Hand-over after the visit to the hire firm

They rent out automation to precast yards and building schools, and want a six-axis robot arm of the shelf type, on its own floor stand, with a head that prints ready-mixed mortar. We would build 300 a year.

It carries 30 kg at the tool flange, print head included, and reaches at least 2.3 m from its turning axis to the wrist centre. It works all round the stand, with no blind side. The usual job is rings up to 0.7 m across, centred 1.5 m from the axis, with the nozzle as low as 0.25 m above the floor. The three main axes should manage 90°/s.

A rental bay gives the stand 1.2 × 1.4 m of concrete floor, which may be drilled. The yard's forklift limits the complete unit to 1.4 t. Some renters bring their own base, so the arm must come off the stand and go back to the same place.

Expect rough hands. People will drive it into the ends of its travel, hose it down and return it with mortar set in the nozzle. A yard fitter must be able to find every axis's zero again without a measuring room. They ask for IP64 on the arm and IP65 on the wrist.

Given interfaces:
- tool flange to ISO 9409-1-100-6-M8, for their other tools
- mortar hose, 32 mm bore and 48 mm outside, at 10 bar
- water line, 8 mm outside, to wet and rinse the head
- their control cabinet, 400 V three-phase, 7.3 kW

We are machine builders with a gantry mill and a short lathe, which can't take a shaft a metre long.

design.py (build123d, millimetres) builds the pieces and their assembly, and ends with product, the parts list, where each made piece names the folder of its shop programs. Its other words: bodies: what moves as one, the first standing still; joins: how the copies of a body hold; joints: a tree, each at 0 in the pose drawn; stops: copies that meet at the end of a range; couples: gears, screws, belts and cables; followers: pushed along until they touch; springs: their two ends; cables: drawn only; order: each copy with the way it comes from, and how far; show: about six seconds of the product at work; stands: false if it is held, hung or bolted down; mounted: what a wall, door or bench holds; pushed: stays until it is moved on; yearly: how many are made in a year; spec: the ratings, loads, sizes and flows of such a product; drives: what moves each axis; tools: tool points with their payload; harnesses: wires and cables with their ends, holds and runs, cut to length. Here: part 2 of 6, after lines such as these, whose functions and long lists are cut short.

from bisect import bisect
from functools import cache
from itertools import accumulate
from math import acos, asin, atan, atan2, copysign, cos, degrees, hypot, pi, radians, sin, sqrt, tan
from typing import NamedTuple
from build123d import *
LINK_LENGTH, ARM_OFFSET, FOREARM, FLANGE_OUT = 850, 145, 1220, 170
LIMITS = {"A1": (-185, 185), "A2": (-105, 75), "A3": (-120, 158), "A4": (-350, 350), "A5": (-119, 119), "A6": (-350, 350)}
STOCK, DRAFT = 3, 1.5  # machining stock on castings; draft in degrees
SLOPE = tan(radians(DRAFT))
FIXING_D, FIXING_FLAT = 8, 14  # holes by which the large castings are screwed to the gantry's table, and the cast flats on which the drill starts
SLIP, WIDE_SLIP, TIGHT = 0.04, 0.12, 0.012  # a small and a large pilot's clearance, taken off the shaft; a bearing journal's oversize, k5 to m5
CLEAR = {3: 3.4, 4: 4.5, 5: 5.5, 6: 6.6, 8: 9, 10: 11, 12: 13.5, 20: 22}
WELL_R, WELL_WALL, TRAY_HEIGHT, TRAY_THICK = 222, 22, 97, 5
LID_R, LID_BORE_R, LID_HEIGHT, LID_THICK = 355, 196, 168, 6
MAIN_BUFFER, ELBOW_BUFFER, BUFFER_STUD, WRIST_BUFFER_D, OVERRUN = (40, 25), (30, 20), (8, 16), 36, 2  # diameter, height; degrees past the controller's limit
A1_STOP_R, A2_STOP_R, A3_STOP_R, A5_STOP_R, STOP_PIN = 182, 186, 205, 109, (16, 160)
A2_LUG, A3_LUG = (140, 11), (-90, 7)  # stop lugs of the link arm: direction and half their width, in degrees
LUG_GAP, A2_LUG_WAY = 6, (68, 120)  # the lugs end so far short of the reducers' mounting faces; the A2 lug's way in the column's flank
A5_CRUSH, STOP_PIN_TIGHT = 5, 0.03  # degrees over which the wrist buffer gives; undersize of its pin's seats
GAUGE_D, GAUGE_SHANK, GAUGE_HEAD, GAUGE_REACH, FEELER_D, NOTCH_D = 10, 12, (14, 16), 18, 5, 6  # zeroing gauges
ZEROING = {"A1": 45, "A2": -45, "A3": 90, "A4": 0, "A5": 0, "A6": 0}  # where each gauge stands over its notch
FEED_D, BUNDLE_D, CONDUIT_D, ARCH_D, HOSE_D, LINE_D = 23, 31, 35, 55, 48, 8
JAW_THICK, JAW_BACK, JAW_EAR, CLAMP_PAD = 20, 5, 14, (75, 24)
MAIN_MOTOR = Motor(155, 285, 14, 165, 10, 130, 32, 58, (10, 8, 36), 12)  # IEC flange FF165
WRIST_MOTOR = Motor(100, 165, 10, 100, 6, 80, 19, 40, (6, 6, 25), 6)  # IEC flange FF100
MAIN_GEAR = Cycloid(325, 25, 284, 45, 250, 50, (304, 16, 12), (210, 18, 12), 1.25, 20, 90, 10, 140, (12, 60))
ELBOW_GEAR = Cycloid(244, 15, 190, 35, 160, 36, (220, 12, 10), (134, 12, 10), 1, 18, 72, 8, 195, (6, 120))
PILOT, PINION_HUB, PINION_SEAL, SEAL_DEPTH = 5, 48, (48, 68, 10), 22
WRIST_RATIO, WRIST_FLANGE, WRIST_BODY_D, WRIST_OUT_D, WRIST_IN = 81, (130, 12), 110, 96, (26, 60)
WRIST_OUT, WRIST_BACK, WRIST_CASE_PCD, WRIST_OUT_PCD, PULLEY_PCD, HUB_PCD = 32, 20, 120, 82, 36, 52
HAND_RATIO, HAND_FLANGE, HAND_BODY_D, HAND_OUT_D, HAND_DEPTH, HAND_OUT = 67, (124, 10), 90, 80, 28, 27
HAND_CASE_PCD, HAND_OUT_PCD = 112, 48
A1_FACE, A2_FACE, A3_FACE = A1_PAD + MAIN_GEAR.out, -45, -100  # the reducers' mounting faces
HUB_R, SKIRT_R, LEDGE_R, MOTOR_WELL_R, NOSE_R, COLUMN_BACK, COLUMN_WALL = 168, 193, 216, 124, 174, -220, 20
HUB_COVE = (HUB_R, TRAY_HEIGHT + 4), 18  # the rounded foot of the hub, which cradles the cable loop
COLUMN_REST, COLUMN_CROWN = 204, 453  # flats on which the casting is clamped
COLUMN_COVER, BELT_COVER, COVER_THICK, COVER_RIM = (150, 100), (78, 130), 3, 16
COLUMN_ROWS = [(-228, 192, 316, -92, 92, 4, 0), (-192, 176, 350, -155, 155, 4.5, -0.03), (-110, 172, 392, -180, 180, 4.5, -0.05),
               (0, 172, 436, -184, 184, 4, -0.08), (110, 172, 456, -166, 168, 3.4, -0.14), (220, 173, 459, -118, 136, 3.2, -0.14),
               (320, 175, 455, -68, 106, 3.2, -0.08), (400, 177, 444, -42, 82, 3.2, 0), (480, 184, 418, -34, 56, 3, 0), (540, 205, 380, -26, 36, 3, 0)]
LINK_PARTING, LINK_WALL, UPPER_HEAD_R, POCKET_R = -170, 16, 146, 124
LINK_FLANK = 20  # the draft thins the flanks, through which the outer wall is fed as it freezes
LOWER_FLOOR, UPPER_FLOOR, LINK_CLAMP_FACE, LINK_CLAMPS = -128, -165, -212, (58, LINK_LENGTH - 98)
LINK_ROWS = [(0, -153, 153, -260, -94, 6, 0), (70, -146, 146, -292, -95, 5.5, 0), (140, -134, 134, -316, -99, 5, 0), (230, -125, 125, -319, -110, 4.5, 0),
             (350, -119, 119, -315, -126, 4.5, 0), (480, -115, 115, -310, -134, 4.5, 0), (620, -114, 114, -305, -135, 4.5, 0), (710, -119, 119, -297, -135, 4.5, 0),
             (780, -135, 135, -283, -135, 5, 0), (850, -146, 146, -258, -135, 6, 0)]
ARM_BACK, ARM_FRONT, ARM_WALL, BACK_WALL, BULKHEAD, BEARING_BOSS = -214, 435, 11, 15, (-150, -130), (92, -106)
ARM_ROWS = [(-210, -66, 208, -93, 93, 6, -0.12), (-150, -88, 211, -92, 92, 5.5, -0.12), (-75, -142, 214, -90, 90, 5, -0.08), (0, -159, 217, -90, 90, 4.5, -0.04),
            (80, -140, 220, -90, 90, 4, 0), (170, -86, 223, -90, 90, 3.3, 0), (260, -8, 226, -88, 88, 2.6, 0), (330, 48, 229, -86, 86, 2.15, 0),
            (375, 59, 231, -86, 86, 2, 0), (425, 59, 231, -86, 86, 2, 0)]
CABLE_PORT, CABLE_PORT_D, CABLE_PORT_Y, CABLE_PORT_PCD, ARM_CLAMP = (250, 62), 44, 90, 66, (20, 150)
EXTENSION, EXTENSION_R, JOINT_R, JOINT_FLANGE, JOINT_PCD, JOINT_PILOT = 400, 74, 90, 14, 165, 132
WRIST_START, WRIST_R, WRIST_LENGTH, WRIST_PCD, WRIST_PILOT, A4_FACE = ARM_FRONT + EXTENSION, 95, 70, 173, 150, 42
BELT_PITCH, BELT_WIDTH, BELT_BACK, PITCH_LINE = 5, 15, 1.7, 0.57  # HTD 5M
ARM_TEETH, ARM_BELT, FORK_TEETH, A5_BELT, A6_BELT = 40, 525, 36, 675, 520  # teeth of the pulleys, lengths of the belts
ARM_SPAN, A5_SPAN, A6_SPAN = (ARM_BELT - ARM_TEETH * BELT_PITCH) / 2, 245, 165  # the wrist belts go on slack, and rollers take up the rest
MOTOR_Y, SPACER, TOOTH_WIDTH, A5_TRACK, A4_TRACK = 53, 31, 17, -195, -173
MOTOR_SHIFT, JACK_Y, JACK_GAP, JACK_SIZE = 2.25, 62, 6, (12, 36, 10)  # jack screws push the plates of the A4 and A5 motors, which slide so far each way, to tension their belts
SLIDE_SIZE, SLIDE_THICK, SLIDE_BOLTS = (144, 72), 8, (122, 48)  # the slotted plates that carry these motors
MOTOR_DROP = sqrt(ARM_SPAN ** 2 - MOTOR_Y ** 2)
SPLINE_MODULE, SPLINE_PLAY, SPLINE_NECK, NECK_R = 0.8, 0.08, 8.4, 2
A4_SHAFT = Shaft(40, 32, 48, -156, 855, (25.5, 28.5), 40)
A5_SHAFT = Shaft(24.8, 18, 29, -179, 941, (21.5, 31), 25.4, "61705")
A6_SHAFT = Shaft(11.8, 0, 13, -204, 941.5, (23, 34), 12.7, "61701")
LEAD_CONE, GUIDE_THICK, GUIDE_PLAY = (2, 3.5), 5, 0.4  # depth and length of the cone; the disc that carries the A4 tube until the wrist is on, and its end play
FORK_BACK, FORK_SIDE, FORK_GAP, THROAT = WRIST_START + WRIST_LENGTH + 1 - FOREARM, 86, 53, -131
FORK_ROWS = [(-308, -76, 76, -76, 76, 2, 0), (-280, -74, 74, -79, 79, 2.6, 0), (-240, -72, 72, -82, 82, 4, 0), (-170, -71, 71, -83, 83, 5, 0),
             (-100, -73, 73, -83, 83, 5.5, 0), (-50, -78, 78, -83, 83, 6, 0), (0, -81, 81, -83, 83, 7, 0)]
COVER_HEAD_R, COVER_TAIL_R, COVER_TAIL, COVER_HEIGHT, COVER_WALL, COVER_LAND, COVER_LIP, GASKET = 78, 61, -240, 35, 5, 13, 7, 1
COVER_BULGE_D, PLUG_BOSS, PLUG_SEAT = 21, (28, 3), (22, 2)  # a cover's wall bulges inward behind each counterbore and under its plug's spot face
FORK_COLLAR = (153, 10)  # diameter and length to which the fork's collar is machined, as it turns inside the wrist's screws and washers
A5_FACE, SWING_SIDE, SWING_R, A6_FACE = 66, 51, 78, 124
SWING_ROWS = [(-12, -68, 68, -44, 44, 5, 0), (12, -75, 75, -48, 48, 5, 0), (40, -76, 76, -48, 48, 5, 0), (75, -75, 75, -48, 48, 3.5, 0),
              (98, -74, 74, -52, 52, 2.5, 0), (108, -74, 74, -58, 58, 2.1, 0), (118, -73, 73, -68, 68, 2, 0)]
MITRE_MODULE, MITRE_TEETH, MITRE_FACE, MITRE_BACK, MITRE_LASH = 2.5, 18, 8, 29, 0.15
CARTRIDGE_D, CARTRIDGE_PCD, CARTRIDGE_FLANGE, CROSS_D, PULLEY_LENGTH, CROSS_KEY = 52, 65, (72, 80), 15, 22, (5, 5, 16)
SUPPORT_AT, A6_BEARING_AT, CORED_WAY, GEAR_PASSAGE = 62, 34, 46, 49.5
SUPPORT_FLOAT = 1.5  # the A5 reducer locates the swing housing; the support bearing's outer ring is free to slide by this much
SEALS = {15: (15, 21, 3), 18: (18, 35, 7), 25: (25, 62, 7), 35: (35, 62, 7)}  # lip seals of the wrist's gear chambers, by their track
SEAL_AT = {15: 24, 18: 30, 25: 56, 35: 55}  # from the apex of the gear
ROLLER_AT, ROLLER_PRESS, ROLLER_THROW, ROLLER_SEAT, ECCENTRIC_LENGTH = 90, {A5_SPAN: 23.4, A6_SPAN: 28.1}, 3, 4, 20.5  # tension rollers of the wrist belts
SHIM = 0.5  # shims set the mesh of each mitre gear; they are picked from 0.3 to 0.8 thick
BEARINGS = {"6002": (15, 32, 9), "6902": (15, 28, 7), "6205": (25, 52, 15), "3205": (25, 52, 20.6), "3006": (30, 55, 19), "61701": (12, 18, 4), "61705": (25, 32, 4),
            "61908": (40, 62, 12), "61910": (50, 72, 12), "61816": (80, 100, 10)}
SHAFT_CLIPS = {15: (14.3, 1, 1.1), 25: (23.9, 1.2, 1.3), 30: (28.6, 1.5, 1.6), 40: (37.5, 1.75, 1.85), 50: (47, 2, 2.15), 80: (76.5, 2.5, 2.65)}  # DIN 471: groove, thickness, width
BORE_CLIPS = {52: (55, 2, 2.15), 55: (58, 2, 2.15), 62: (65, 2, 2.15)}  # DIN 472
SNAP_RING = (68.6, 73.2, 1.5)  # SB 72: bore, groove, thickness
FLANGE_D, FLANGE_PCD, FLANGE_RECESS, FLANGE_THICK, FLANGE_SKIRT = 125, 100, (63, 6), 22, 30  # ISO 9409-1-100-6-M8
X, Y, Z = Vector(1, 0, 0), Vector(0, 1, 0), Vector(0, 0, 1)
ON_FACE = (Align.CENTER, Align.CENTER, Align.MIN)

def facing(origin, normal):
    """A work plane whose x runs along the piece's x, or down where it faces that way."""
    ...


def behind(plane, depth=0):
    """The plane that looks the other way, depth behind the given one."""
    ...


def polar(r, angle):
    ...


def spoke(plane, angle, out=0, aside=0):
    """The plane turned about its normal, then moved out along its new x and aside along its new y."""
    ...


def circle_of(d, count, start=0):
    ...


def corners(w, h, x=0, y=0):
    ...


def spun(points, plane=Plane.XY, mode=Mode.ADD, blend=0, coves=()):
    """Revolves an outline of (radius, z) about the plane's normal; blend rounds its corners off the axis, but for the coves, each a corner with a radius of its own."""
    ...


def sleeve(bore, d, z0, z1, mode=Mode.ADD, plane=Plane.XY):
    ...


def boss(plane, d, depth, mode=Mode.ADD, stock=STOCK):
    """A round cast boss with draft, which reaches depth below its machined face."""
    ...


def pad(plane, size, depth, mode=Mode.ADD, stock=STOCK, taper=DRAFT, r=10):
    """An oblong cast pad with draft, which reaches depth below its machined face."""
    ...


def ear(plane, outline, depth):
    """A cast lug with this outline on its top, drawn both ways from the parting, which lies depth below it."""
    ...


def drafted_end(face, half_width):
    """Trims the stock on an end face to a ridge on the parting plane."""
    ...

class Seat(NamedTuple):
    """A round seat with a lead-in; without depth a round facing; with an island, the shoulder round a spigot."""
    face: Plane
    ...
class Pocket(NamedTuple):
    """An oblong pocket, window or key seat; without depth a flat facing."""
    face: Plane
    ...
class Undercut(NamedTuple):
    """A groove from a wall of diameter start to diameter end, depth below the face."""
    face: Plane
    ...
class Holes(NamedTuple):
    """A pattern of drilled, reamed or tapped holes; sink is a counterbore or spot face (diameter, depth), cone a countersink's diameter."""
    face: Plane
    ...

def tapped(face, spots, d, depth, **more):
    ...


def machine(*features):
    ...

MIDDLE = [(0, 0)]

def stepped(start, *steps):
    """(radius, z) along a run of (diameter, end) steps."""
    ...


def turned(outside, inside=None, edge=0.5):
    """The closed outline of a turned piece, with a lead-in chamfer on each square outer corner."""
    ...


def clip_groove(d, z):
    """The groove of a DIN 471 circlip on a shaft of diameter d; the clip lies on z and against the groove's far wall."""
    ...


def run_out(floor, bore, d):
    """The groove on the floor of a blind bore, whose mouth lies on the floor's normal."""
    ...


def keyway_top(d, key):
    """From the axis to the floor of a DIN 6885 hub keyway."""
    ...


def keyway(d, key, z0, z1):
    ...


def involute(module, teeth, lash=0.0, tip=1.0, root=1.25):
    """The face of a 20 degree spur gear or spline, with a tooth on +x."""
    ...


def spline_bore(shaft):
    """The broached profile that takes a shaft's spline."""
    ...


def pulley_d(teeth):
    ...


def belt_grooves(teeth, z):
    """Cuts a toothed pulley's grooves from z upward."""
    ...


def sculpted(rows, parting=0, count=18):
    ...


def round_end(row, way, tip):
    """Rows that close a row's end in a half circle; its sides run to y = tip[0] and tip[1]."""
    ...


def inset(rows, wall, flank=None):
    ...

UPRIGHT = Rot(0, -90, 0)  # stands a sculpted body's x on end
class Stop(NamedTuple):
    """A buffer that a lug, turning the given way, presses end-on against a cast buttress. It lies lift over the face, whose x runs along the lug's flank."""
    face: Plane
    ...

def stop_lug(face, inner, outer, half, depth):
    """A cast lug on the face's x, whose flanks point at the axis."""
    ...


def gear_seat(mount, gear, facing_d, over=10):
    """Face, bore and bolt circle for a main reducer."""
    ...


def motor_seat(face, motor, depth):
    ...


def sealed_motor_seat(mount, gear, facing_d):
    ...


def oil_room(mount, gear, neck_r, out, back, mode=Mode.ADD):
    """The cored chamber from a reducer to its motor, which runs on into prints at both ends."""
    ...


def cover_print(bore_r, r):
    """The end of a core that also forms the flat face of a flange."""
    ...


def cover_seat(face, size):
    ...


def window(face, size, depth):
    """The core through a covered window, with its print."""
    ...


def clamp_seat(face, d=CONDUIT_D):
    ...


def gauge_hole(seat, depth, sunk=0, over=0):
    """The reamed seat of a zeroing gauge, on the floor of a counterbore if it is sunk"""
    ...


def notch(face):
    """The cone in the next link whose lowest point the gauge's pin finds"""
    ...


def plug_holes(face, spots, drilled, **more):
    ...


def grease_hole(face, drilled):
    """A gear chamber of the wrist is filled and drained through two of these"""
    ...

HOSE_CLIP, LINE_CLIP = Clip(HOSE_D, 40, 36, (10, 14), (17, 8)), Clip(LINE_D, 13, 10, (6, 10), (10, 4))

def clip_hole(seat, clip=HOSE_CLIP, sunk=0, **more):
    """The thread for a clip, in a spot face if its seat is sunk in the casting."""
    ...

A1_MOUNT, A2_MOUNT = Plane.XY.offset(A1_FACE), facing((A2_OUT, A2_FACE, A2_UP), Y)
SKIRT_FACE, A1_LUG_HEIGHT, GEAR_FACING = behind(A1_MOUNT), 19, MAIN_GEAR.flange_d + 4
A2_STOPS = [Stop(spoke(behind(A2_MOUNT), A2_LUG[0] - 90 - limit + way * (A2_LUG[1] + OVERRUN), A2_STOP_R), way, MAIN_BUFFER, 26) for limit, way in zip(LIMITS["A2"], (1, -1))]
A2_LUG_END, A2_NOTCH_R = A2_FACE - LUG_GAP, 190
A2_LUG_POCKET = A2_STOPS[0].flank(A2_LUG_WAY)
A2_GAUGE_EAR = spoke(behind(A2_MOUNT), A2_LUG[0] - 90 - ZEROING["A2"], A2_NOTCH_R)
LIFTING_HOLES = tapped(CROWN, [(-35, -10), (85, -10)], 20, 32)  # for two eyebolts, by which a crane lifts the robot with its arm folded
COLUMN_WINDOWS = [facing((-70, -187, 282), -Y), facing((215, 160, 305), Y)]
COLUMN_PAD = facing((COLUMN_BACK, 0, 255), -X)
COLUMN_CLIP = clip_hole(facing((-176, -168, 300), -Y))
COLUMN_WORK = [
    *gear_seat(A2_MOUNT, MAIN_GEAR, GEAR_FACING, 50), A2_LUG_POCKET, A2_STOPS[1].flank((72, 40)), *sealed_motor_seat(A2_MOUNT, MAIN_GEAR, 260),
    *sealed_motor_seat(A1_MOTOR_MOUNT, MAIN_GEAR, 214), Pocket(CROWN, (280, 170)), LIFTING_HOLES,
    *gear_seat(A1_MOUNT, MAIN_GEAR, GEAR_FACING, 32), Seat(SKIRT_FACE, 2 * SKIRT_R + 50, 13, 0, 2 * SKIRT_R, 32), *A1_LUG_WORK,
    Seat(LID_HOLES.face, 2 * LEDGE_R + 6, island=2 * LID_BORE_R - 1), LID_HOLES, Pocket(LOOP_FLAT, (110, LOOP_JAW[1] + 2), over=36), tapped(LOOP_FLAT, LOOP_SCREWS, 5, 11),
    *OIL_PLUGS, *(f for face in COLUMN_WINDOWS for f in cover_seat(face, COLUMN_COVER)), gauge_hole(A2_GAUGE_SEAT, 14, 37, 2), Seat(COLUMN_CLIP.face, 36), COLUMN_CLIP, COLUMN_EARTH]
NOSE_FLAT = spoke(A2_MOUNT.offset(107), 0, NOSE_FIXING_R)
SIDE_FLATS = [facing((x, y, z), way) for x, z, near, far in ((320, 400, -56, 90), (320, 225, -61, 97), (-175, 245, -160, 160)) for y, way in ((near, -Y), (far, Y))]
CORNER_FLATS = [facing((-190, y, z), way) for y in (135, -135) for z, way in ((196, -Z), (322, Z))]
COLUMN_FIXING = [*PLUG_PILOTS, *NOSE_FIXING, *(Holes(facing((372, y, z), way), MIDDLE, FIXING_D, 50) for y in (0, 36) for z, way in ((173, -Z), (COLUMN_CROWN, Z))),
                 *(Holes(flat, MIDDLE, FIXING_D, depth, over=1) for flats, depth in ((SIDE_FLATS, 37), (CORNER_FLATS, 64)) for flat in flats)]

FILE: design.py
@cache
def column_body():
    with BuildPart() as body:
        add(sculpted(COLUMN_ROWS))
        drafted_end(COLUMN_PAD, 130)
        spun([(0, A1_FACE - 22), (SKIRT_R + STOCK, A1_FACE - STOCK), (SKIRT_R + STOCK, TRAY_HEIGHT), HUB_COVE[0], (HUB_R, LID_HEIGHT - 8),
              (LEDGE_R, LID_HEIGHT - 2), (LEDGE_R, LID_HEIGHT + 22), (150, LID_HEIGHT + 62), (0, LID_HEIGHT + 70)], blend=4, coves=[HUB_COVE])
        for way in (Y, -Y):  # flats and feet on which the casting lies on the table
            split(bisect_by=Plane(way * COLUMN_REST, X, -way))
            pad(facing(way * COLUMN_REST + Z * (A1_FACE + 4), way), (120, 12), 30, stock=0, r=4)
        with BuildSketch(Plane((152, 0, A1_FACE))):
            Polygon((7, 0), (4, 100), (-4, 100), (-7, 0), (-4, -100), (4, -100), align=None)
        extrude(amount=-A1_LUG_HEIGHT - STOCK - 2)
        spun([(0, -STOCK), (NOSE_R - 2, -STOCK), (NOSE_R, -A2_FACE), (0, -A2_FACE)], A2_MOUNT)
        with BuildSketch(Plane(A2_MOUNT.origin, X, Z)) as dome:
            Polygon((0, -A2_FACE), (NOSE_R, -A2_FACE), (NOSE_R - 2, 100), (118, MAIN_GEAR.motor_at + STOCK), (0, MAIN_GEAR.motor_at + STOCK), align=None)
            fillet(dome.vertices().sort_by(Axis.X)[-2], 30)
        revolve(axis=Axis(A2_MOUNT.origin, Y))
        for way in (Y, -Y):
            pad(facing(way * 42 + Vector(6 - A1_STOP_R, 0, A1_FACE - 8), way), (32, 26), 42, stock=0, taper=3, r=2)
        for stop in A2_STOPS:
            stop.buttress(-A2_FACE)
        ear(A2_GAUGE_EAR.offset(-1), [(-26, -22), (15, -13), (15, 13), (-26, 22)], -A2_FACE - 1)
        for face in COLUMN_WINDOWS:
            pad(face, COLUMN_COVER, 60, taper=6)
        boss(COLUMN_CLIP.face, 28, 30)
        for flat in (NOSE_FLAT, *SIDE_FLATS):
            boss(behind(flat), FIXING_FLAT, 14, Mode.SUBTRACT, 0)
        for flat in CORNER_FLATS:  # open to the side, as the pattern is drawn
            inward = Y * -copysign(1, flat.origin.Y)
            pad(facing(flat.offset(15).origin + inward * FIXING_FLAT / 2, inward), (FIXING_FLAT + 2, 30), 40, Mode.SUBTRACT, 0, r=2)
    return body.part


@cache
def column_cores():
    with BuildPart() as well:
        floor = A1_FACE + MAIN_GEAR.motor_at + STOCK
        rows = inset(COLUMN_ROWS[:-1], COLUMN_WALL)
        add(sculpted([(COLUMN_BACK + COLUMN_WALL, *rows[0][1:]), (rows[1][0] + COLUMN_WALL, *rows[1][1:]), *rows[2:]], count=14))
        spun([(0, LID_HEIGHT), (HUB_R - 10, LID_HEIGHT), (MOTOR_WELL_R - 12, floor + 2), (0, floor + 2)], mode=Mode.SUBTRACT)  # dome over the A1 gears
        sleeve(0, 2 * NOSE_R - 14, -20, 160, Mode.SUBTRACT, A2_MOUNT)
        pad(behind(A2_LUG_POCKET.face, COLUMN_WALL - 4), A2_LUG_WAY, 45, Mode.SUBTRACT, 0, 40)  # the wall steps in behind the lug's way
        for place in LIFTING_HOLES.places():
            sleeve(0, 40, -50, 0, Mode.SUBTRACT, Plane(place))
        spun([(0, floor), (MOTOR_WELL_R, floor), (MOTOR_WELL_R + 4, 500), (0, 510)])
        oil_room(A1_MOUNT, MAIN_GEAR, 108, 45, 10)
        for face in COLUMN_WINDOWS:
            window(face, COLUMN_COVER, 80)
    with BuildPart() as nose:
        oil_room(A2_MOUNT, MAIN_GEAR, 108, 30, 25)
    return well.part, nose.part


def make_column():
    with BuildPart() as column:
        add(column_body())
        add(column_cores(), mode=Mode.SUBTRACT)
        machine(*COLUMN_FIXING, *COLUMN_WORK, *(stop.thread for stop in A2_STOPS))
    return column.part


# ================================================================ link arm: from A2, upright
LOWER_FACE = facing((0, A2_FACE - MAIN_GEAR.out + PILOT, 0), Y)
UPPER_FACE = facing((0, A3_FACE - ELBOW_GEAR.out + PILOT, LINK_LENGTH), Y)
A2_OUT_HOLES = Holes(facing((0, LOWER_FLOOR, 0), -Y), circle_of(*MAIN_GEAR.out_bolts[:2]), CLEAR[12], 38, sink=(26, 3), over=12)
A3_OUT_HOLES = Holes(facing((0, UPPER_FLOOR, LINK_LENGTH), -Y), circle_of(*ELBOW_GEAR.out_bolts[:2]), CLEAR[10], 34, sink=(22, 2), over=12)
A2_LUG_FACE = spoke(facing((0, A2_LUG_END, 0), Y), -A2_LUG[0])
A3_LUG_FACE = spoke(facing((0, A3_FACE - LUG_GAP, LINK_LENGTH), Y), -A3_LUG[0])
A3_GAUGE_ANGLE, A3_GAUGE_Y, A3_NOTCH_R = -115, -116, 146


def on_elbow(z, angle, r):
    """A plane that faces away from A3, which lies at height z, in the gap between link arm and arm housing."""
    way = Vector(cos(radians(angle)), 0, sin(radians(angle)))
    return facing(Vector(0, A3_GAUGE_Y, z) + way * r, way)


A3_GAUGE_SEAT = on_elbow(LINK_LENGTH, A3_GAUGE_ANGLE, A3_NOTCH_R + GAUGE_REACH)
A3_GAUGE, A3_GAUGE_EAR = gauge_hole(A3_GAUGE_SEAT, 15, over=1), spoke(UPPER_FACE, -A3_GAUGE_ANGLE, A3_NOTCH_R + GAUGE_REACH)
LINK_CLAMP_FACES = [facing((0, LINK_CLAMP_FACE, z), -Y) for z in LINK_CLAMPS]
LINK_CLIP = clip_hole(facing((15, -304.5, 595), -Y), sunk=4)
LINE_CLIP_HOLES = [clip_hole(facing(at, -Y), LINE_CLIP, 4) for at in ((-20, -317.5, 230), (0, -301, 655))]
LINK_EARTH = tapped(facing((30, LOWER_FLOOR + 2, -35), -Y), [(0, -25)], 6, 12)
LINK_WORK = [
    Seat(LOWER_FACE, 286), Seat(LOWER_FACE, MAIN_GEAR.out_d, PILOT), Seat(UPPER_FACE, 250), Seat(UPPER_FACE, ELBOW_GEAR.out_d, PILOT),
    Pocket(spoke(A2_LUG_FACE, 0, A2_STOP_R), (64, 104)), notch(spoke(A2_LUG_FACE, 0, A2_NOTCH_R)), Pocket(spoke(A3_GAUGE_EAR, 0, 12).offset(2), (24, 56), over=30),
    A2_OUT_HOLES, A3_OUT_HOLES, *(f for face in LINK_CLAMP_FACES for f in clamp_seat(face)), LINK_CLIP, *LINE_CLIP_HOLES, Pocket(LINK_EARTH.face, (26, 76)), LINK_EARTH,
    Pocket(facing((0, LINK_PARTING - 2, LINK_LENGTH + UPPER_HEAD_R + 14), Y), (70, 30), over=40)]  # takes the gate off
LINK_RECESSES = (LOWER_FACE, 160), (UPPER_FACE, 96)
LINK_FIXING = [Holes(face, circle_of(d - 30, 2), FIXING_D, 42) for face, d in LINK_RECESSES]


@cache
def link_arm_body():
    with BuildPart() as body:
        add(UPRIGHT * sculpted([*round_end(LINK_ROWS[0], -1, (-208, -104)), *LINK_ROWS, *round_end(LINK_ROWS[-1], 1, (-205, -140))], LINK_PARTING, 40))
        boss(LOWER_FACE, 278, LOWER_FACE.origin.Y - LINK_PARTING)
        boss(UPPER_FACE, 230, UPPER_FACE.origin.Y - LINK_PARTING)
        stop_lug(A2_LUG_FACE.offset(STOCK), A2_STOP_R - 16, A2_STOP_R + 22, A2_LUG[1], A2_LUG_END + STOCK - LINK_PARTING)
        ear(spoke(LOWER_FACE, -A2_LUG[0], 155).offset(-STOCK), corners(70, 56), LOWER_FACE.origin.Y - STOCK - LINK_PARTING)  # ties the lug to the hub
        stop_lug(A3_LUG_FACE, A3_STOP_R - 15, A3_STOP_R + 17, A3_LUG[1], 44)
        ear(A3_GAUGE_EAR.offset(27), corners(15, 28, -5.5), 44)
        for face, d in LINK_RECESSES:
            boss(behind(face, 13), d, 20, Mode.SUBTRACT, 0)
    return body.part


@cache
def link_arm_cores():
    with BuildPart() as core:
        add(UPRIGHT * sculpted([(60, -92, 92, -268, -140, 4, 0), (140, -112, 112, -292, LOWER_FLOOR, 4.5, 0), *inset(LINK_ROWS[3:6], LINK_WALL, LINK_FLANK),
                                (620, -94, 94, -289, -154, 4.5, 0), (700, -98, 98, -280, -158, 4.5, 0), (790, -80, 80, -260, -176, 4, 0)], -220, 16))
        for floor, z in ((LOWER_FLOOR, 0), (UPPER_FLOOR, LINK_LENGTH)):
            depth = floor + 345
            spun([(0, 0), (POCKET_R + 2, 0), (POCKET_R + 2 - depth * SLOPE, depth), (0, depth)], facing((0, floor, z), -Y), blend=6)
        for face in LINK_CLAMP_FACES:
            pad(face, CLAMP_PAD, 90, Mode.SUBTRACT, r=6)
    return (core.part,)


def make_link_arm():
    with BuildPart() as link:
        add(link_arm_body())
        add(link_arm_cores(), mode=Mode.SUBTRACT)
        machine(*LINK_FIXING, *LINK_WORK, A3_GAUGE)
    return link.part


# ================================================================ arm housing: from A3
A3_MOUNT = facing((0, A3_FACE, 0), Y)
A3_MOTOR_Y = A3_FACE + ELBOW_GEAR.motor_at
ARM_REAR, ARM_NOSE = facing((ARM_BACK, 0, ARM_OFFSET), -X), facing((ARM_FRONT, 0, ARM_OFFSET), X)
A4_MOTOR_FACE, A5_MOTOR_FACE = (facing((ARM_BACK, way * MOTOR_Y, ARM_OFFSET - MOTOR_DROP), -X) for way in (-1, 1))
A3_STOPS = [Stop(spoke(behind(A3_MOUNT, -STOCK), A3_LUG[0] + limit - 90 + way * (A3_LUG[1] + OVERRUN), A3_STOP_R), way, ELBOW_BUFFER, 18.5) for limit, way in zip(LIMITS["A3"], (-1, 1))]
A3_NOTCH_ANGLE = A3_GAUGE_ANGLE + ZEROING["A3"] - 90
ARM_SIDE_HOLES = [*(stop.thread for stop in A3_STOPS), notch(on_elbow(0, A3_NOTCH_ANGLE, A3_NOTCH_R))]
JACK_FACES = [facing((ARM_BACK, way * JACK_Y, ARM_OFFSET - MOTOR_DROP + SLIDE_SIZE[0] / 2 + JACK_GAP + JACK_SIZE[0] / 2), -X) for way in (-1, 1)]
JACK_SPOTS = [(0, 11), (0, -11)]
SLIDE_HOLES = [tapped(face, corners(*SLIDE_BOLTS), WRIST_MOTOR.bolt, BACK_WALL + 3, drilled=BACK_WALL + 5) for face in (A4_MOTOR_FACE, A5_MOTOR_FACE)]
# Each tube pulley runs in two bearings of its own, with a ring between them; their outer rings have end play between a shoulder and a clip
PAIR_WIDTH, PAIR_GAP, END_PLAY = BEARINGS["61910"][2], 9, 0.3
PAIR_LENGTH = 2 * PAIR_WIDTH + PAIR_GAP
A4_PAIR_AT, A5_PAIR_AT = BULKHEAD[0] + 5, ARM_BACK + PAIR_WIDTH - PAIR_LENGTH
BELT_WINDOW = facing((-173, 103, 70), Y)
PORT_FACES = [facing((CABLE_PORT[0], way * CABLE_PORT_Y, CABLE_PORT[1]), way * Y) for way in (-1, 1)]
PORT_HOLES = [tapped(face, circle_of(CABLE_PORT_PCD, 4, 45), 5, 11) for face in PORT_FACES]
ARM_CLAMP_FACE = Plane((ARM_CLAMP[0], A3_MOTOR_Y, ARM_CLAMP[1]), Z, Y)
JOINT_HOLES = tapped(ARM_NOSE, circle_of(JOINT_PCD, 12, 15), 8, 21)
A3_PLUGS = [plug_holes(facing(Vector(x, 0, z) * r, (x, 0, z)), MIDDLE, 96, over=8) for (x, z), r in ((polar(1, -52), 166), (polar(1, -90), 159))]
ARM_CLIP = clip_hole(facing((165, 0, 226), Z))
ARM_CLIP_FLAT = Pocket(facing(ARM_CLIP.face.origin + Vector(0, -22, 15), Y), (70, 30), over=50)
REAR_PAD = Vector(-190, 0, 211)  # a mounting pad on the arm's top, with its thread
REAR_PAD_HOLE = tapped(facing(REAR_PAD + Z * 10, Z), MIDDLE, 8, 11, over=2)
ARM_EARTH = tapped(A3_MOUNT.offset(ELBOW_GEAR.motor_at), [(91, 0)], 6, 12)
ARM_WORK = [
    *gear_seat(A3_MOUNT, ELBOW_GEAR, ELBOW_GEAR.flange_d + 12, 30), *(stop.flank((60, 30)) for stop in A3_STOPS), *sealed_motor_seat(A3_MOUNT, ELBOW_GEAR, 230), *cover_seat(BELT_WINDOW, BELT_COVER), *clamp_seat(ARM_CLAMP_FACE, BUNDLE_D),
    *(f for face in PORT_FACES for f in (Seat(face, 90), Seat(face, CABLE_PORT_D, 46))), *PORT_HOLES, ARM_EARTH, ARM_CLIP_FLAT,
    Pocket(ARM_REAR.shift_origin((ARM_BACK, 0, 63)), (316, 236)), *motor_seat(ARM_REAR, WRIST_MOTOR, BACK_WALL + 1),
    *(Seat(holes.face, WRIST_MOTOR.spigot, BACK_WALL + 1) for holes in SLIDE_HOLES), *SLIDE_HOLES, *(tapped(face, JACK_SPOTS, 5, 11.5, drilled=13) for face in JACK_FACES),
    Seat(ARM_REAR.offset(ARM_BACK - BULKHEAD[0]), BEARINGS["61910"][1], A4_PAIR_AT + PAIR_LENGTH - BULKHEAD[0], 0),
    Undercut(ARM_REAR, BEARINGS["61910"][1] - 1, SNAP_RING[1], A4_PAIR_AT - END_PLAY - SNAP_RING[2] - ARM_BACK, SNAP_RING[2] + 0.1),
    Seat(ARM_NOSE, 2 * JOINT_R + 10), Seat(ARM_NOSE, JOINT_PILOT, PILOT + GUIDE_THICK + GUIDE_PLAY), JOINT_HOLES]


@cache
def arm_housing_body():
    with BuildPart() as body:
        first = ARM_ROWS[0]
        add(sculpted([(ARM_BACK - 2 * STOCK, *first[1:]), *ARM_ROWS[1:]], count=22))
        drafted_end(ARM_REAR, 120)
        spun([(0, -44), (JOINT_R - 8, -44), (JOINT_R, -30), (JOINT_R, 2 * STOCK), (0, 2 * STOCK)], ARM_NOSE)
        boss(behind(A3_MOUNT), ELBOW_GEAR.flange_d + 8, 60)
        boss(A3_MOUNT.offset(ELBOW_GEAR.motor_at), 214, 50, stock=BELT_WINDOW.origin.Y + STOCK - A3_MOTOR_Y)
        for stop in A3_STOPS:
            stop.buttress(-A3_FACE - STOCK)
        level = A3_STOPS[0].lift + ELBOW_BUFFER[0] / 2 - STOCK  # the notch's ear and the buttresses are the three feet on which the casting lies to be milled
        ear(spoke(behind(A3_MOUNT, level), A3_NOTCH_ANGLE, A3_NOTCH_R), corners(15, 20, -7.9), level - A3_FACE)
        for face in PORT_FACES:
            boss(face, 80, 70)
        pad(BELT_WINDOW, BELT_COVER, 30)
        pad(ARM_CLAMP_FACE, CLAMP_PAD, 50, r=6)
        for way in (Y, -Y):
            pad(facing(ARM_CLIP.face.origin + way * 15 - Z * 5, way), (30, 16), 15, stock=0, r=3)
            pad(facing(REAR_PAD + way * 36, way), (26, 20), 36, stock=0, r=5)
            pad(facing(Vector(ARM_BACK + 10, 0, -68) + way * 88, way), (28, 26), 88, stock=0, r=4)  # a lip for the slide plates' lower screws
    return body.part


@cache
def arm_housing_cores():
    with BuildPart() as room:
        rows = [(x, z0 + 4 * (0 < k < 8), *rest) for k, (x, z0, *rest) in enumerate(inset(ARM_ROWS[:-1], ARM_WALL))]
        add(sculpted([(ARM_BACK + BACK_WALL, *rows[0][1:3], -88, 88, *rows[0][5:]), (*rows[1][:3], -85, 85, *rows[1][5:]), *rows[2:]], count=16))
        with Locations((sum(BULKHEAD) / 2, 0, 0)):
            Box(BULKHEAD[1] - BULKHEAD[0], 300, 500, mode=Mode.SUBTRACT)
        sleeve(0, BEARING_BOSS[0], BULKHEAD[0] - ARM_FRONT, BEARING_BOSS[1] - ARM_FRONT, Mode.SUBTRACT, ARM_NOSE)
        spun([(0, 0), (126, 0), (126, 36), (104, 60), (96, 150), (100, 165), (100, 200), (0, 200)], A3_MOUNT, Mode.SUBTRACT)  # gear barrel
        for plug in A3_PLUGS:
            sleeve(0, 32, -80, 0, Mode.SUBTRACT, plug.face)
        for face in PORT_FACES:
            sleeve(0, 78, -20, 0, Mode.SUBTRACT, face)
        length = ARM_FRONT - ARM_BACK
        spun([(0, -length - 44), (37, -length - 40), (37, 30 - length), (32, 30 - length), (32, -80), (70, -80),
              (JOINT_PILOT / 2 - STOCK, -36), *cover_print(JOINT_PILOT / 2 - STOCK, JOINT_R)], ARM_NOSE)
        window(BELT_WINDOW, BELT_COVER, 40)
    with BuildPart() as barrel:
        oil_room(A3_MOUNT, ELBOW_GEAR, 70, 30, 25)
    return room.part, barrel.part


def make_arm_housing():
    with BuildPart() as arm:
        add(arm_housing_body())
        add(arm_housing_cores(), mode=Mode.SUBTRACT)
        machine(*ARM_WORK, ARM_CLIP, REAR_PAD_HOLE, *A3_PLUGS, *ARM_SIDE_HOLES)
    return arm.part


# ================================================================ arm extension: z along the forearm from its rear flange
WRIST_SPOTS = [polar(WRIST_PCD / 2, a + b) for a in (0, 180) for b in (-27, -9, 9, 27)]
EXTENSION_REAR, EXTENSION_FRONT = facing((0, 0, -PILOT), -Z), Plane.XY.offset(EXTENSION)
EXTENSION_WORK = [
    Seat(EXTENSION_FRONT, 2 * WRIST_R + 10), Seat(EXTENSION_FRONT, WRIST_PILOT, PILOT + 1), tapped(EXTENSION_FRONT, WRIST_SPOTS, 8, 23),
    Seat(EXTENSION_REAR, 2 * JOINT_R + 10), Seat(EXTENSION_REAR, 2 * JOINT_R + 10, PILOT, island=JOINT_PILOT - WIDE_SLIP),
    Undercut(EXTENSION_REAR, 2 * JOINT_R + 2, 2 * EXTENSION_R + 2, PILOT + JOINT_FLANGE, 6), Holes(EXTENSION_REAR.offset(-PILOT), JOINT_HOLES.spots, CLEAR[8], JOINT_FLANGE + 1)]


@cache
def extension_body():
    with BuildPart() as body:
        with BuildSketch(Plane.XZ) as side:
            Polygon((0, -PILOT - 2 * STOCK), (JOINT_R, -PILOT - 2 * STOCK), (JOINT_R, JOINT_FLANGE + 2), (EXTENSION_R, JOINT_FLANGE + 4), (EXTENSION_R + 1, 150),
                    (WRIST_R, 345), (WRIST_R, EXTENSION + 2), (0, EXTENSION + 9), align=None)
            fillet(side.vertices().filter_by_position(Axis.Y, 100, 350), 400)
        revolve(axis=Axis.Z)
    return body.part


@cache
def extension_cores():
    with BuildPart() as core:
        rear, front = JOINT_PILOT / 2 - 9, WRIST_PILOT / 2 - STOCK
        spun([(0, -30), (rear, -30), (rear, 15), (EXTENSION_R - 11, 45), (EXTENSION_R - 10, 150), (WRIST_R - 13, 325), (front, 368), (front, EXTENSION + 50), (0, EXTENSION + 56)], blend=10)
        spun(cover_print(0, JOINT_R), EXTENSION_REAR)
    return (core.part,)


def make_extension():
    with BuildPart() as extension:
        add(extension_body())
        add(extension_cores(), mode=Mode.SUBTRACT)
        machine(*EXTENSION_WORK)
    return extension.part

# ================================================================ wrist fork and its covers: from the wrist centre
def cover_outline(shrink=0.0):
    """The outline of a side cover, drawn in by shrink."""
    lean = 90 + degrees(asin((COVER_HEAD_R - COVER_TAIL_R) / -COVER_TAIL))
    head, tail = COVER_HEAD_R - shrink, COVER_TAIL_R - shrink
    (a, b), (c, d) = polar(head, lean), polar(tail, lean)
    with BuildSketch(mode=Mode.PRIVATE) as outline:
        with BuildLine():
            ThreePointArc((a, -b), (head, 0), (a, b))
            Line((a, b), (COVER_TAIL + c, d))
            ThreePointArc((COVER_TAIL + c, d), (COVER_TAIL - tail, 0), (COVER_TAIL + c, -d))
            Line((COVER_TAIL + c, -d), (a, -b))
        make_face()
    return outline.sketch


COVER_EDGE = 5.5
COVER_SPOTS = [(x, way * y) for way in (1, -1) for x, y in (
    polar(COVER_HEAD_R - COVER_EDGE, 28), *((x, COVER_HEAD_R - COVER_EDGE - (COVER_HEAD_R - COVER_TAIL_R) * x / COVER_TAIL) for x in (0, -76, -152, -228)),
    (COVER_TAIL + polar(COVER_TAIL_R - COVER_EDGE, 147)[0], polar(COVER_TAIL_R - COVER_EDGE, 147)[1]))]
FAR_SIDE, NEAR_SIDE = facing((0, FORK_SIDE, 0), Y), facing((0, -FORK_SIDE, 0), -Y)
FORK_REAR, A4_NOTCH_R = facing((FORK_BACK, 0, 0), -X), 70
WRIST_OUT_SPOTS = [polar(WRIST_OUT_PCD / 2, way * 90 + 25 * k) for way in (1, -1) for k in range(-2, 3)]
WRIST_CASE_SPOTS, CARTRIDGE_SPOTS = circle_of(WRIST_CASE_PCD, 12, 15), circle_of(CARTRIDGE_PCD, 4, 45)
A5_GAUGE_SPOT = (-75, 10)
A5_GAUGE_SEAT = spoke(NEAR_SIDE, 0, *A5_GAUGE_SPOT).offset(SWING_SIDE + GAUGE_REACH - FORK_SIDE)
A5_STOP_MOUTHS = [Holes(side, [(-A5_STOP_R, 0)], STOP_PIN[0] + 1, 10) for side in (FAR_SIDE, NEAR_SIDE)]  # a pin through both cheeks carries the buffer; its seats are reamed in line
A5_STOP_SPAN = 2 * (FORK_SIDE - A5_STOP_MOUTHS[0].depth)
A5_STOP = Holes(FAR_SIDE.offset(-A5_STOP_MOUTHS[0].depth), [(-A5_STOP_R, 0)], STOP_PIN[0] - STOP_PIN_TIGHT, A5_STOP_SPAN, "ream")
FORK_PLUGS = [grease_hole(facing((-span + 6, 0, way * 72), way * Z), 52) for span in (A5_SPAN, A6_SPAN) for way in (1, -1)]


def roller(span):
    """From the wrist centre, along and across the belt."""
    return Vector(ROLLER_AT, pulley_d(FORK_TEETH) / 2 + BELT_BACK + BEARINGS["6902"][1] / 2 - ROLLER_PRESS[span])


ROLLER_HOLES = [tapped(side, [(-ROLLER_AT - ROLLER_THROW, -roller(span).Y)], 5, 11) for side, span in ((FAR_SIDE, A5_SPAN), (NEAR_SIDE, A6_SPAN))]
GEAR_WAY = Seat(facing((-A6_SPAN - MITRE_BACK, 0, 0), -X), GEAR_PASSAGE, 6, 0)  # the A6 mitre gear passes here


def cartridge_seat(side, x):
    face = side.shift_origin((x, side.origin.Y, 0))
    floor = face.offset(CARTRIDGE_FLANGE[0] - FORK_SIDE)
    return [Seat(face, 80, FORK_SIDE - CARTRIDGE_FLANGE[0]), Seat(floor, CARTRIDGE_D, CARTRIDGE_FLANGE[0] - 12), tapped(floor, CARTRIDGE_SPOTS, 5, 14)]


def bore_groove(face, name, depth):
    """The groove of the DIN 472 circlip over a bearing that ends depth below the face, and over its shim."""
    _, d, width = BEARINGS[name]
    groove, thick, gap = BORE_CLIPS[d]
    return Undercut(face, d - 1, groove, depth - width - SHIM - thick, gap)


def input_bearing_seat(name, span):
    depth = -span - MITRE_BACK - FORK_BACK
    return [Seat(FORK_REAR, BEARINGS[name][1], depth, 0), bore_groove(FORK_REAR, name, depth)]


FORK_WORK = [
    *(f for side in (FAR_SIDE, NEAR_SIDE) for f in (Pocket(side.shift_origin((-112, side.origin.Y, 0)), (400, 176)), tapped(side, COVER_SPOTS, 5, 11))),
    Seat(FAR_SIDE, WRIST_FLANGE[0] + 1, FORK_SIDE - A5_FACE), Seat(FAR_SIDE.offset(A5_FACE - FORK_SIDE), WRIST_BODY_D, A5_FACE - FORK_GAP + 1),
    tapped(FAR_SIDE.offset(A5_FACE - FORK_SIDE), WRIST_CASE_SPOTS, 5, 15), *cartridge_seat(FAR_SIDE, -A5_SPAN),
    Seat(NEAR_SIDE, BEARINGS["61816"][1], FORK_SIDE - SUPPORT_AT + SUPPORT_FLOAT), *cartridge_seat(NEAR_SIDE, -A6_SPAN),
    Seat(FORK_REAR, 170), Seat(FORK_REAR, 170, FORK_COLLAR[1], island=FORK_COLLAR[0]), notch(facing((FORK_BACK, A4_NOTCH_R, 0), -X)), Seat(FORK_REAR, WRIST_OUT_D, 3), Seat(FORK_REAR.offset(-3), SEALS[35][1], -A5_SPAN - SEAL_AT[35] - FORK_BACK - 3),
    *input_bearing_seat("3006", A5_SPAN), *input_bearing_seat("3205", A6_SPAN),
    tapped(FORK_REAR.offset(-3), WRIST_OUT_SPOTS, 6, 16), *A5_STOP_MOUTHS, *ROLLER_HOLES, gauge_hole(A5_GAUGE_SEAT, 18, FORK_SIDE - SWING_SIDE - GAUGE_REACH)]


@cache
def fork_body():
    with BuildPart() as body:
        add(sculpted([*FORK_ROWS, *round_end(FORK_ROWS[-1], 1, (-74, 74))], count=26))
        spun([(0, -16), (72, -16), (78, -8), (78, 2), (0, 6)], FORK_REAR)
        for side in (FAR_SIDE, NEAR_SIDE):
            extrude(side.offset(-50) * cover_outline(-(50 + STOCK) * SLOPE), 50 + STOCK, taper=DRAFT)
        for side, x, length in ((FAR_SIDE, -170, 50), (NEAR_SIDE, -250, 56)):  # pockets that save weight
            pad(behind(side.shift_origin((x, side.origin.Y, 0)), 48), (length, 72), 55, Mode.SUBTRACT, 0, 3, 18)
    return body.part


@cache
def fork_cores():
    with BuildPart() as throat:
        for way in (Y, -Y):
            pad(facing(way * FORK_GAP + X * (THROAT + 127), way), (250, 230), FORK_GAP, stock=0)
        for way in (1, -1):  # scallops in the throat's mouths clear the swing housing's flange while the buffer gives
            x, z = polar(1, way * (LIMITS["A5"][1] + OVERRUN + A5_CRUSH))
            spun([(0, -36), (50, -32), (77, -9), (77, 1), (62, 21), (0, 25)], facing(Vector(x, 0, z) * A6_FACE, (x, 0, z)))
        boss(FAR_SIDE, WRIST_BODY_D - 2 * STOCK - 3, 40, stock=25)
        boss(NEAR_SIDE, BEARINGS["61816"][1] - 2 * STOCK - 2, 40, stock=25)
    with BuildPart() as root:
        reach = -A6_SPAN - FORK_BACK
        spun([(0, -reach - 27), (29, -reach - 27), (29, MITRE_BACK - 5 - reach), (CORED_WAY / 2, MITRE_BACK - 3 - reach), (CORED_WAY / 2, 40), (0, 43)], FORK_REAR)
        for side, x in ((FAR_SIDE, -A5_SPAN), (NEAR_SIDE, -A6_SPAN)):
            boss(side.shift_origin((x, side.origin.Y, 0)), 38, FORK_SIDE, stock=25)
    return throat.part, root.part


def make_fork():
    with BuildPart() as fork:
        add(fork_body())
        add(fork_cores(), mode=Mode.SUBTRACT)
        machine(*FORK_WORK, GEAR_WAY, A5_STOP, *FORK_PLUGS)
    return fork.part


COVER_HOLES = Holes(Plane.XY.offset(COVER_LIP), COVER_SPOTS, CLEAR[5], COVER_LIP + 1, sink=(13, 0), over=COVER_HEIGHT)
COVER_PLUG = tapped(Plane.XY.offset(COVER_HEIGHT), [A5_GAUGE_SPOT], 16, 12, fine=1.5, sink=PLUG_SEAT, over=2)  # gives way to the zeroing probe and the belt tension gauge
SIDE_COVER_WORK = [Pocket(facing((-112, 0, 0), -Z), (400, 176)), COVER_HOLES, COVER_PLUG]


@cache
def side_cover_body():
    with BuildPart() as body:
        extrude(Plane.XY.offset(-STOCK) * cover_outline(), COVER_HEIGHT + STOCK, taper=4)
        fillet(body.edges().group_by(Axis.Z)[-1], 22)
    return body.part


@cache
def side_cover_cores():
    with BuildPart() as room:
        extrude(Plane.XY.offset(-STOCK) * cover_outline(COVER_LAND), COVER_HEIGHT + STOCK - COVER_WALL, taper=4)
        fillet(room.edges().group_by(Axis.Z)[-1], 12)
        for screw in COVER_SPOTS:
            boss(facing(screw, -Z), COVER_BULGE_D, COVER_HEIGHT, Mode.SUBTRACT)
        boss(behind(spoke(COVER_PLUG.face, 0, *A5_GAUGE_SPOT), COVER_WALL + PLUG_BOSS[1]), PLUG_BOSS[0], COVER_WALL, Mode.SUBTRACT, 0)
        extrude(Plane.XY.offset(-STOCK) * cover_outline(COVER_LAND), -15, taper=10)
    return (room.part,)


def make_side_cover():
    with BuildPart() as cover:
        add(side_cover_body())
        add(side_cover_cores(), mode=Mode.SUBTRACT)
        machine(*SIDE_COVER_WORK)
    return cover.part


def make_cover_gasket():
    with BuildPart() as gasket:
        with BuildSketch():
            add(cover_outline())
            add(cover_outline(COVER_LAND), mode=Mode.SUBTRACT)
            with Locations(*COVER_SPOTS):
                Circle(CLEAR[5] / 2, mode=Mode.SUBTRACT)
        extrude(amount=GASKET)
    return gasket.part


# ================================================================ swing housing: z along A6 from the wrist centre
SWING_FAR, SWING_NEAR, SWING_END = Plane((0, SWING_SIDE, 0), Z, Y), Plane((0, -SWING_SIDE, 0), Z, -Y), Plane.XY.offset(A6_FACE)
A5_RECESS = SWING_SIDE - A5_FACE + WRIST_OUT
HAND_CASE_HOLES = tapped(SWING_END, circle_of(HAND_CASE_PCD, 8, 22.5), 5, 11.5)
A6_NOTCH_AT, HOLDER_SIZE, HOLDER_THICK = 4.5 - FLANGE_SKIRT, (30, 40), 10
HOLDER_END = 8.5  # from the gauge's axis; the tool cup's rim turns past this end
A6_GAUGE_SEAT = Plane((0, FLANGE_D / 2 + GAUGE_REACH, FLANGE_OUT + A6_NOTCH_AT), -X, Y)
HOLDER_FACE, HOLDER_SPOTS = A6_GAUGE_SEAT.offset(-HOLDER_THICK), [(8, -25), (-8, -25)]
A5_NOTCH_FACE = spoke(SWING_NEAR, 0, *A5_GAUGE_SPOT)
SWING_PLUGS = [grease_hole(facing(way * SWING_R, way), 24) for way in (Vector(x, 0, z) for x, z in (polar(1, -30), polar(1, -150)))]
SWING_WORK = [
    Seat(SWING_END, 160), Seat(SWING_END, HAND_BODY_D, HAND_DEPTH + 1), Seat(SWING_END.offset(-HAND_DEPTH - 1), SEALS[25][1], A6_FACE - HAND_DEPTH - 1 - SEAL_AT[25]), HAND_CASE_HOLES,
    Seat(Plane.XY.offset(SEAL_AT[25]), BEARINGS["6205"][1], SEAL_AT[25] - A6_BEARING_AT), Seat(Plane.XY.offset(A6_BEARING_AT), GEAR_PASSAGE, 7, 0), bore_groove(SWING_END, "6205", A6_FACE - A6_BEARING_AT),
    Seat(SWING_FAR, 140), Seat(SWING_FAR, WRIST_BODY_D + 3, A5_RECESS - 3), Seat(SWING_FAR.offset(3 - A5_RECESS), WRIST_OUT_D, 3),
    tapped(SWING_FAR.offset(-A5_RECESS), WRIST_OUT_SPOTS, 6, 15.5), Pocket(spoke(HOLDER_FACE, 0, 0, -26), (HOLDER_SIZE[0] + 0.1, 50)), tapped(HOLDER_FACE, HOLDER_SPOTS, 5, 11),
    Seat(SWING_NEAR, 140), Seat(A5_NOTCH_FACE, 30), notch(A5_NOTCH_FACE), Seat(SWING_NEAR, CARTRIDGE_D, 24), tapped(SWING_NEAR, CARTRIDGE_SPOTS, 5, 13)]


@cache
def swing_housing_body():
    with BuildPart() as body:
        with BuildSketch() as barrel:
            Polygon((0, 1.5 - SWING_SIDE), (SWING_R - 1.5, 1.5 - SWING_SIDE), (SWING_R, 0), (SWING_R - 1.5, SWING_SIDE - 1.5), (0, SWING_SIDE - 1.5), align=None)
            fillet(barrel.vertices().group_by(Axis.X)[1], 9)
        revolve(axis=Axis.Y)
        add(UPRIGHT * sculpted(SWING_ROWS, count=14))
        spun([(0, -18), (56, -18), (75, -8), (75, 2 * STOCK), (0, 2 * STOCK)], SWING_END)
        drafted_end(SWING_END, 80)
        for side in (SWING_FAR, SWING_NEAR):
            boss(side, 130, 30)
        ear(A5_NOTCH_FACE.offset(STOCK), corners(20, 16, 4), SWING_SIDE + STOCK)
    return body.part


@cache
def swing_housing_cores():
    with BuildPart() as core:
        spun([(0, -61), (60, -61), (60, -22), (0, -22)], SWING_NEAR, blend=8)
        with Locations((0, 0, MITRE_BACK - 1)):
            Box(200, 200, 100, align=ON_FACE, mode=Mode.SUBTRACT)
        r, floor = HAND_BODY_D / 2 - STOCK, A6_FACE - HAND_DEPTH + 2
        spun([(0, 20), (CORED_WAY / 2, 20), (CORED_WAY / 2, floor), (r, floor), (r, A6_FACE + 40), (0, A6_FACE + 44)])
        spun([(0, 8), (27, 8), (27, MITRE_BACK - 2), (0, MITRE_BACK - 2)])
        boss(SWING_NEAR, 43, 30, stock=25)
    return (core.part,)


def make_swing_housing():
    with BuildPart() as swing:
        add(swing_housing_body())
        add(swing_housing_cores(), mode=Mode.SUBTRACT)
        machine(*SWING_WORK, *SWING_PLUGS)
    return swing.part


# ================================================================ input pinions of A1 to A3: z from the reducer's mounting face
def pinion_teeth(gear):
    return gear.depth, gear.depth + gear.width + 4


def pinion_bore(gear):
    return gear.motor_at - MAIN_MOTOR.reach, gear.motor_at - 6


def hob_relief(gear):
    return Undercut(Plane.XY.offset(pinion_teeth(gear)[1] + 18), gear.module * (gear.sun + 2) + 1, int(gear.module * (gear.sun - 2.5)), 0, 18)


def pinion_run_out(gear):
    return run_out(Plane.XY.offset(pinion_bore(gear)[0]), MAIN_MOTOR.shaft, 2 * keyway_top(MAIN_MOTOR.shaft, MAIN_MOTOR.key) + 1)


def pinion_outline(gear, stem, hole):
    """stem: (radius, distance behind the neck) on the way up to the hub, which stays clear of the hob."""
    tip, neck, mouth = pinion_teeth(gear)[0], hob_relief(gear).face.origin.Z, pinion_bore(gear)[1]
    outside = [*stepped(tip, (gear.module * (gear.sun + 2), neck)), *((r, neck + z) for r, z in stem), (PINION_HUB / 2, mouth)]
    return turned(outside, stepped(tip, *hole, (MAIN_MOTOR.shaft, mouth)))


PINION_LASH = 0.08
MAIN_PINION = pinion_outline(MAIN_GEAR, [(19, 0), (PINION_HUB / 2, 3)], [(CLEAR[MAIN_GEAR.pinion_screw[0]], pinion_bore(MAIN_GEAR)[0])])
ELBOW_PINION = pinion_outline(ELBOW_GEAR, [(13, 0), (13, 29), (PINION_HUB / 2, 29)], [(CLEAR[ELBOW_GEAR.pinion_screw[0]], 70), (13, pinion_bore(ELBOW_GEAR)[0])])


def pinion(gear, outline):
    tip, root = pinion_teeth(gear)
    with BuildPart() as part:
        spun(outline)
        machine(hob_relief(gear), pinion_run_out(gear))
        with BuildSketch(Plane.XY.offset(tip)):
            Circle(PINION_HUB / 2)
            add(involute(gear.module, gear.sun, PINION_LASH, 1.1), mode=Mode.SUBTRACT)
        extrude(amount=root - tip, mode=Mode.SUBTRACT)
        keyway(MAIN_MOTOR.shaft, MAIN_MOTOR.key, *pinion_bore(gear))
    return part.part


def make_main_pinion():
    return pinion(MAIN_GEAR, MAIN_PINION)


def make_elbow_pinion():
    return pinion(ELBOW_GEAR, ELBOW_PINION)


# ================================================================ belt stage behind the elbow: z is the arm's x
ARM_PULLEY_D, ARM_PULLEY_RIM, RIM_THICK, PULLEY_HUB = pulley_d(ARM_TEETH), 68, 1.5, 30
HUB_START, COUPLING_START = ARM_BACK - SLIDE_THICK + 0.5, ARM_BACK - SPACER + 0.5
HUB_END, COUPLING_FLOOR, COUPLING_END = HUB_START + WRIST_MOTOR.reach, COUPLING_START + WRIST_MOTOR.reach, A5_SHAFT.start - 3


def spline_pilot(shaft):
    return round(SPLINE_MODULE * (shaft.teeth - 1) - 0.1, 1)


A4_MOTOR_PULLEY = turned(stepped(HUB_START, (PULLEY_HUB + 8, A4_TRACK - RIM_THICK), (ARM_PULLEY_RIM, A4_TRACK), (ARM_PULLEY_D, A4_TRACK + TOOTH_WIDTH)),
                         stepped(HUB_START, (WRIST_MOTOR.shaft, HUB_END), (28, A4_TRACK + TOOTH_WIDTH)))
A5_MOTOR_PULLEY = turned(stepped(HUB_START, (PULLEY_HUB, A5_TRACK), (ARM_PULLEY_D, A5_TRACK + TOOTH_WIDTH), (ARM_PULLEY_RIM, A5_TRACK + TOOTH_WIDTH + RIM_THICK), (PULLEY_HUB + 8, A4_TRACK - 0.5)),
                         stepped(HUB_START, (WRIST_MOTOR.shaft, HUB_END), (28, A4_TRACK - 0.5)))
A4_PULLEY_END, A5_PULLEY_END = A4_PAIR_AT + PAIR_LENGTH + 5, A5_PAIR_AT - 5
A4_TUBE_PULLEY = turned(stepped(A4_TRACK, (ARM_PULLEY_D, A4_TRACK + TOOTH_WIDTH), (ARM_PULLEY_RIM, A4_TRACK + TOOTH_WIDTH + RIM_THICK), (56, A4_PAIR_AT), (50 + TIGHT, A4_PULLEY_END)),
                        stepped(A4_TRACK, (42, A4_SHAFT.start - 1), (spline_pilot(A4_SHAFT), A4_SHAFT.start + A4_SHAFT.splines[0] - 0.5), (42, A4_PULLEY_END)))
A5_TUBE_PULLEY = turned(stepped(A5_PULLEY_END, (40 + TIGHT, A5_PAIR_AT + PAIR_LENGTH), (46, A5_TRACK - RIM_THICK), (ARM_PULLEY_RIM, A5_TRACK), (ARM_PULLEY_D, A5_TRACK + TOOTH_WIDTH), (PULLEY_HUB + 2, A4_SHAFT.start - 2)),
                        stepped(A5_PULLEY_END, (PULLEY_HUB + 2, A5_SHAFT.start - 2), (spline_pilot(A5_SHAFT), A4_SHAFT.start - 2)))
A4_PULLEY_GROOVE, A5_PULLEY_GROOVE = clip_groove(50, A4_PAIR_AT + PAIR_LENGTH), clip_groove(40, A5_PAIR_AT - SHAFT_CLIPS[40][1] + 0.1)
PAIR_RINGS = {d: turned(stepped(0, (d + 6, PAIR_GAP)), stepped(0, (d + 0.1, PAIR_GAP)), 0.3) for d in (40, 50)}
A6_COUPLING = turned(stepped(COUPLING_START, (PULLEY_HUB, COUPLING_END)), stepped(COUPLING_START, (WRIST_MOTOR.shaft, COUPLING_FLOOR), (spline_pilot(A6_SHAFT), COUPLING_END)))
COUPLING_RUN_OUT = run_out(facing((0, 0, COUPLING_FLOOR), -Z), WRIST_MOTOR.shaft, 25)
COUPLING_SCREW = tapped(facing((-PULLEY_HUB / 2, 0, COUPLING_START + 14), -X), MIDDLE, 5, 8)


def motor_pulley(outline, track):
    with BuildPart() as pulley:
        spun(outline)
        belt_grooves(ARM_TEETH, track)
        keyway(WRIST_MOTOR.shaft, WRIST_MOTOR.key, HUB_START, HUB_END)
    return pulley.part


def make_a4_motor_pulley():
    return motor_pulley(A4_MOTOR_PULLEY, A4_TRACK)


def make_a5_motor_pulley():
    return motor_pulley(A5_MOTOR_PULLEY, A5_TRACK)


def inner_spline(shaft, start=-300):
    extrude(Pos(0, 0, start) * spline_bore(shaft), 600, Z, mode=Mode.SUBTRACT)


def make_a4_tube_pulley():
    with BuildPart() as pulley:
        spun(A4_TUBE_PULLEY)
        machine(A4_PULLEY_GROOVE)
        belt_grooves(ARM_TEETH, A4_TRACK)
        inner_spline(A4_SHAFT)
    return pulley.part


def make_a5_tube_pulley():
    with BuildPart() as pulley:
        spun(A5_TUBE_PULLEY)
        machine(A5_PULLEY_GROOVE)
        belt_grooves(ARM_TEETH, A5_TRACK)
        inner_spline(A5_SHAFT)
    return pulley.part


def make_spacer_ring_40():
    return lathe_piece(PAIR_RINGS[40])


def make_spacer_ring_50():
    return lathe_piece(PAIR_RINGS[50])


def make_a6_coupling():
    with BuildPart() as coupling:
        spun(A6_COUPLING)
        keyway(WRIST_MOTOR.shaft, WRIST_MOTOR.key, COUPLING_START, COUPLING_FLOOR)
        inner_spline(A6_SHAFT)
        machine(COUPLING_RUN_OUT, COUPLING_SCREW)
    return coupling.part


SPACER_BACK, SPACER_FRONT = facing((0, 0, -SPACER), -Z), Plane.XY.offset(BACK_WALL)
SPACER_RECESS, SPACER_CLIP_AT = SPACER_BACK.offset(-PILOT), A5_PAIR_AT - END_PLAY - BORE_CLIPS[62][1]
SPACER_WORK = [Seat(SPACER_BACK, 150), Seat(SPACER_BACK, WRIST_MOTOR.spigot, PILOT), Seat(SPACER_RECESS, BEARINGS["61908"][1], SPACER - PILOT + PAIR_WIDTH),
               Undercut(SPACER_BACK, BEARINGS["61908"][1] - 1, BORE_CLIPS[62][0], SPACER_CLIP_AT - ARM_BACK + SPACER, BORE_CLIPS[62][2]), Holes(SPACER_BACK, circle_of(WRIST_MOTOR.pcd, 4, 45), CLEAR[6], SPACER + 1),
               Seat(SPACER_FRONT, 150), Seat(SPACER_FRONT, 150, BACK_WALL, island=WRIST_MOTOR.spigot - SLIP), Seat(SPACER_FRONT, 57, BACK_WALL - PAIR_WIDTH + 1, 0)]


def make_motor_spacer():
    with BuildPart() as spacer:
        with BuildSketch(Plane.XY.offset(-SPACER)):
            RectangleRounded(WRIST_MOTOR.side, WRIST_MOTOR.side, 12)
        extrude(amount=SPACER + BACK_WALL)
        machine(*SPACER_WORK)
    return spacer.part


SLIDE_THREADS = tapped(Plane.XY.offset(SLIDE_THICK), circle_of(WRIST_MOTOR.pcd, 4, 45), WRIST_MOTOR.bolt, SLIDE_THICK + 2.5)
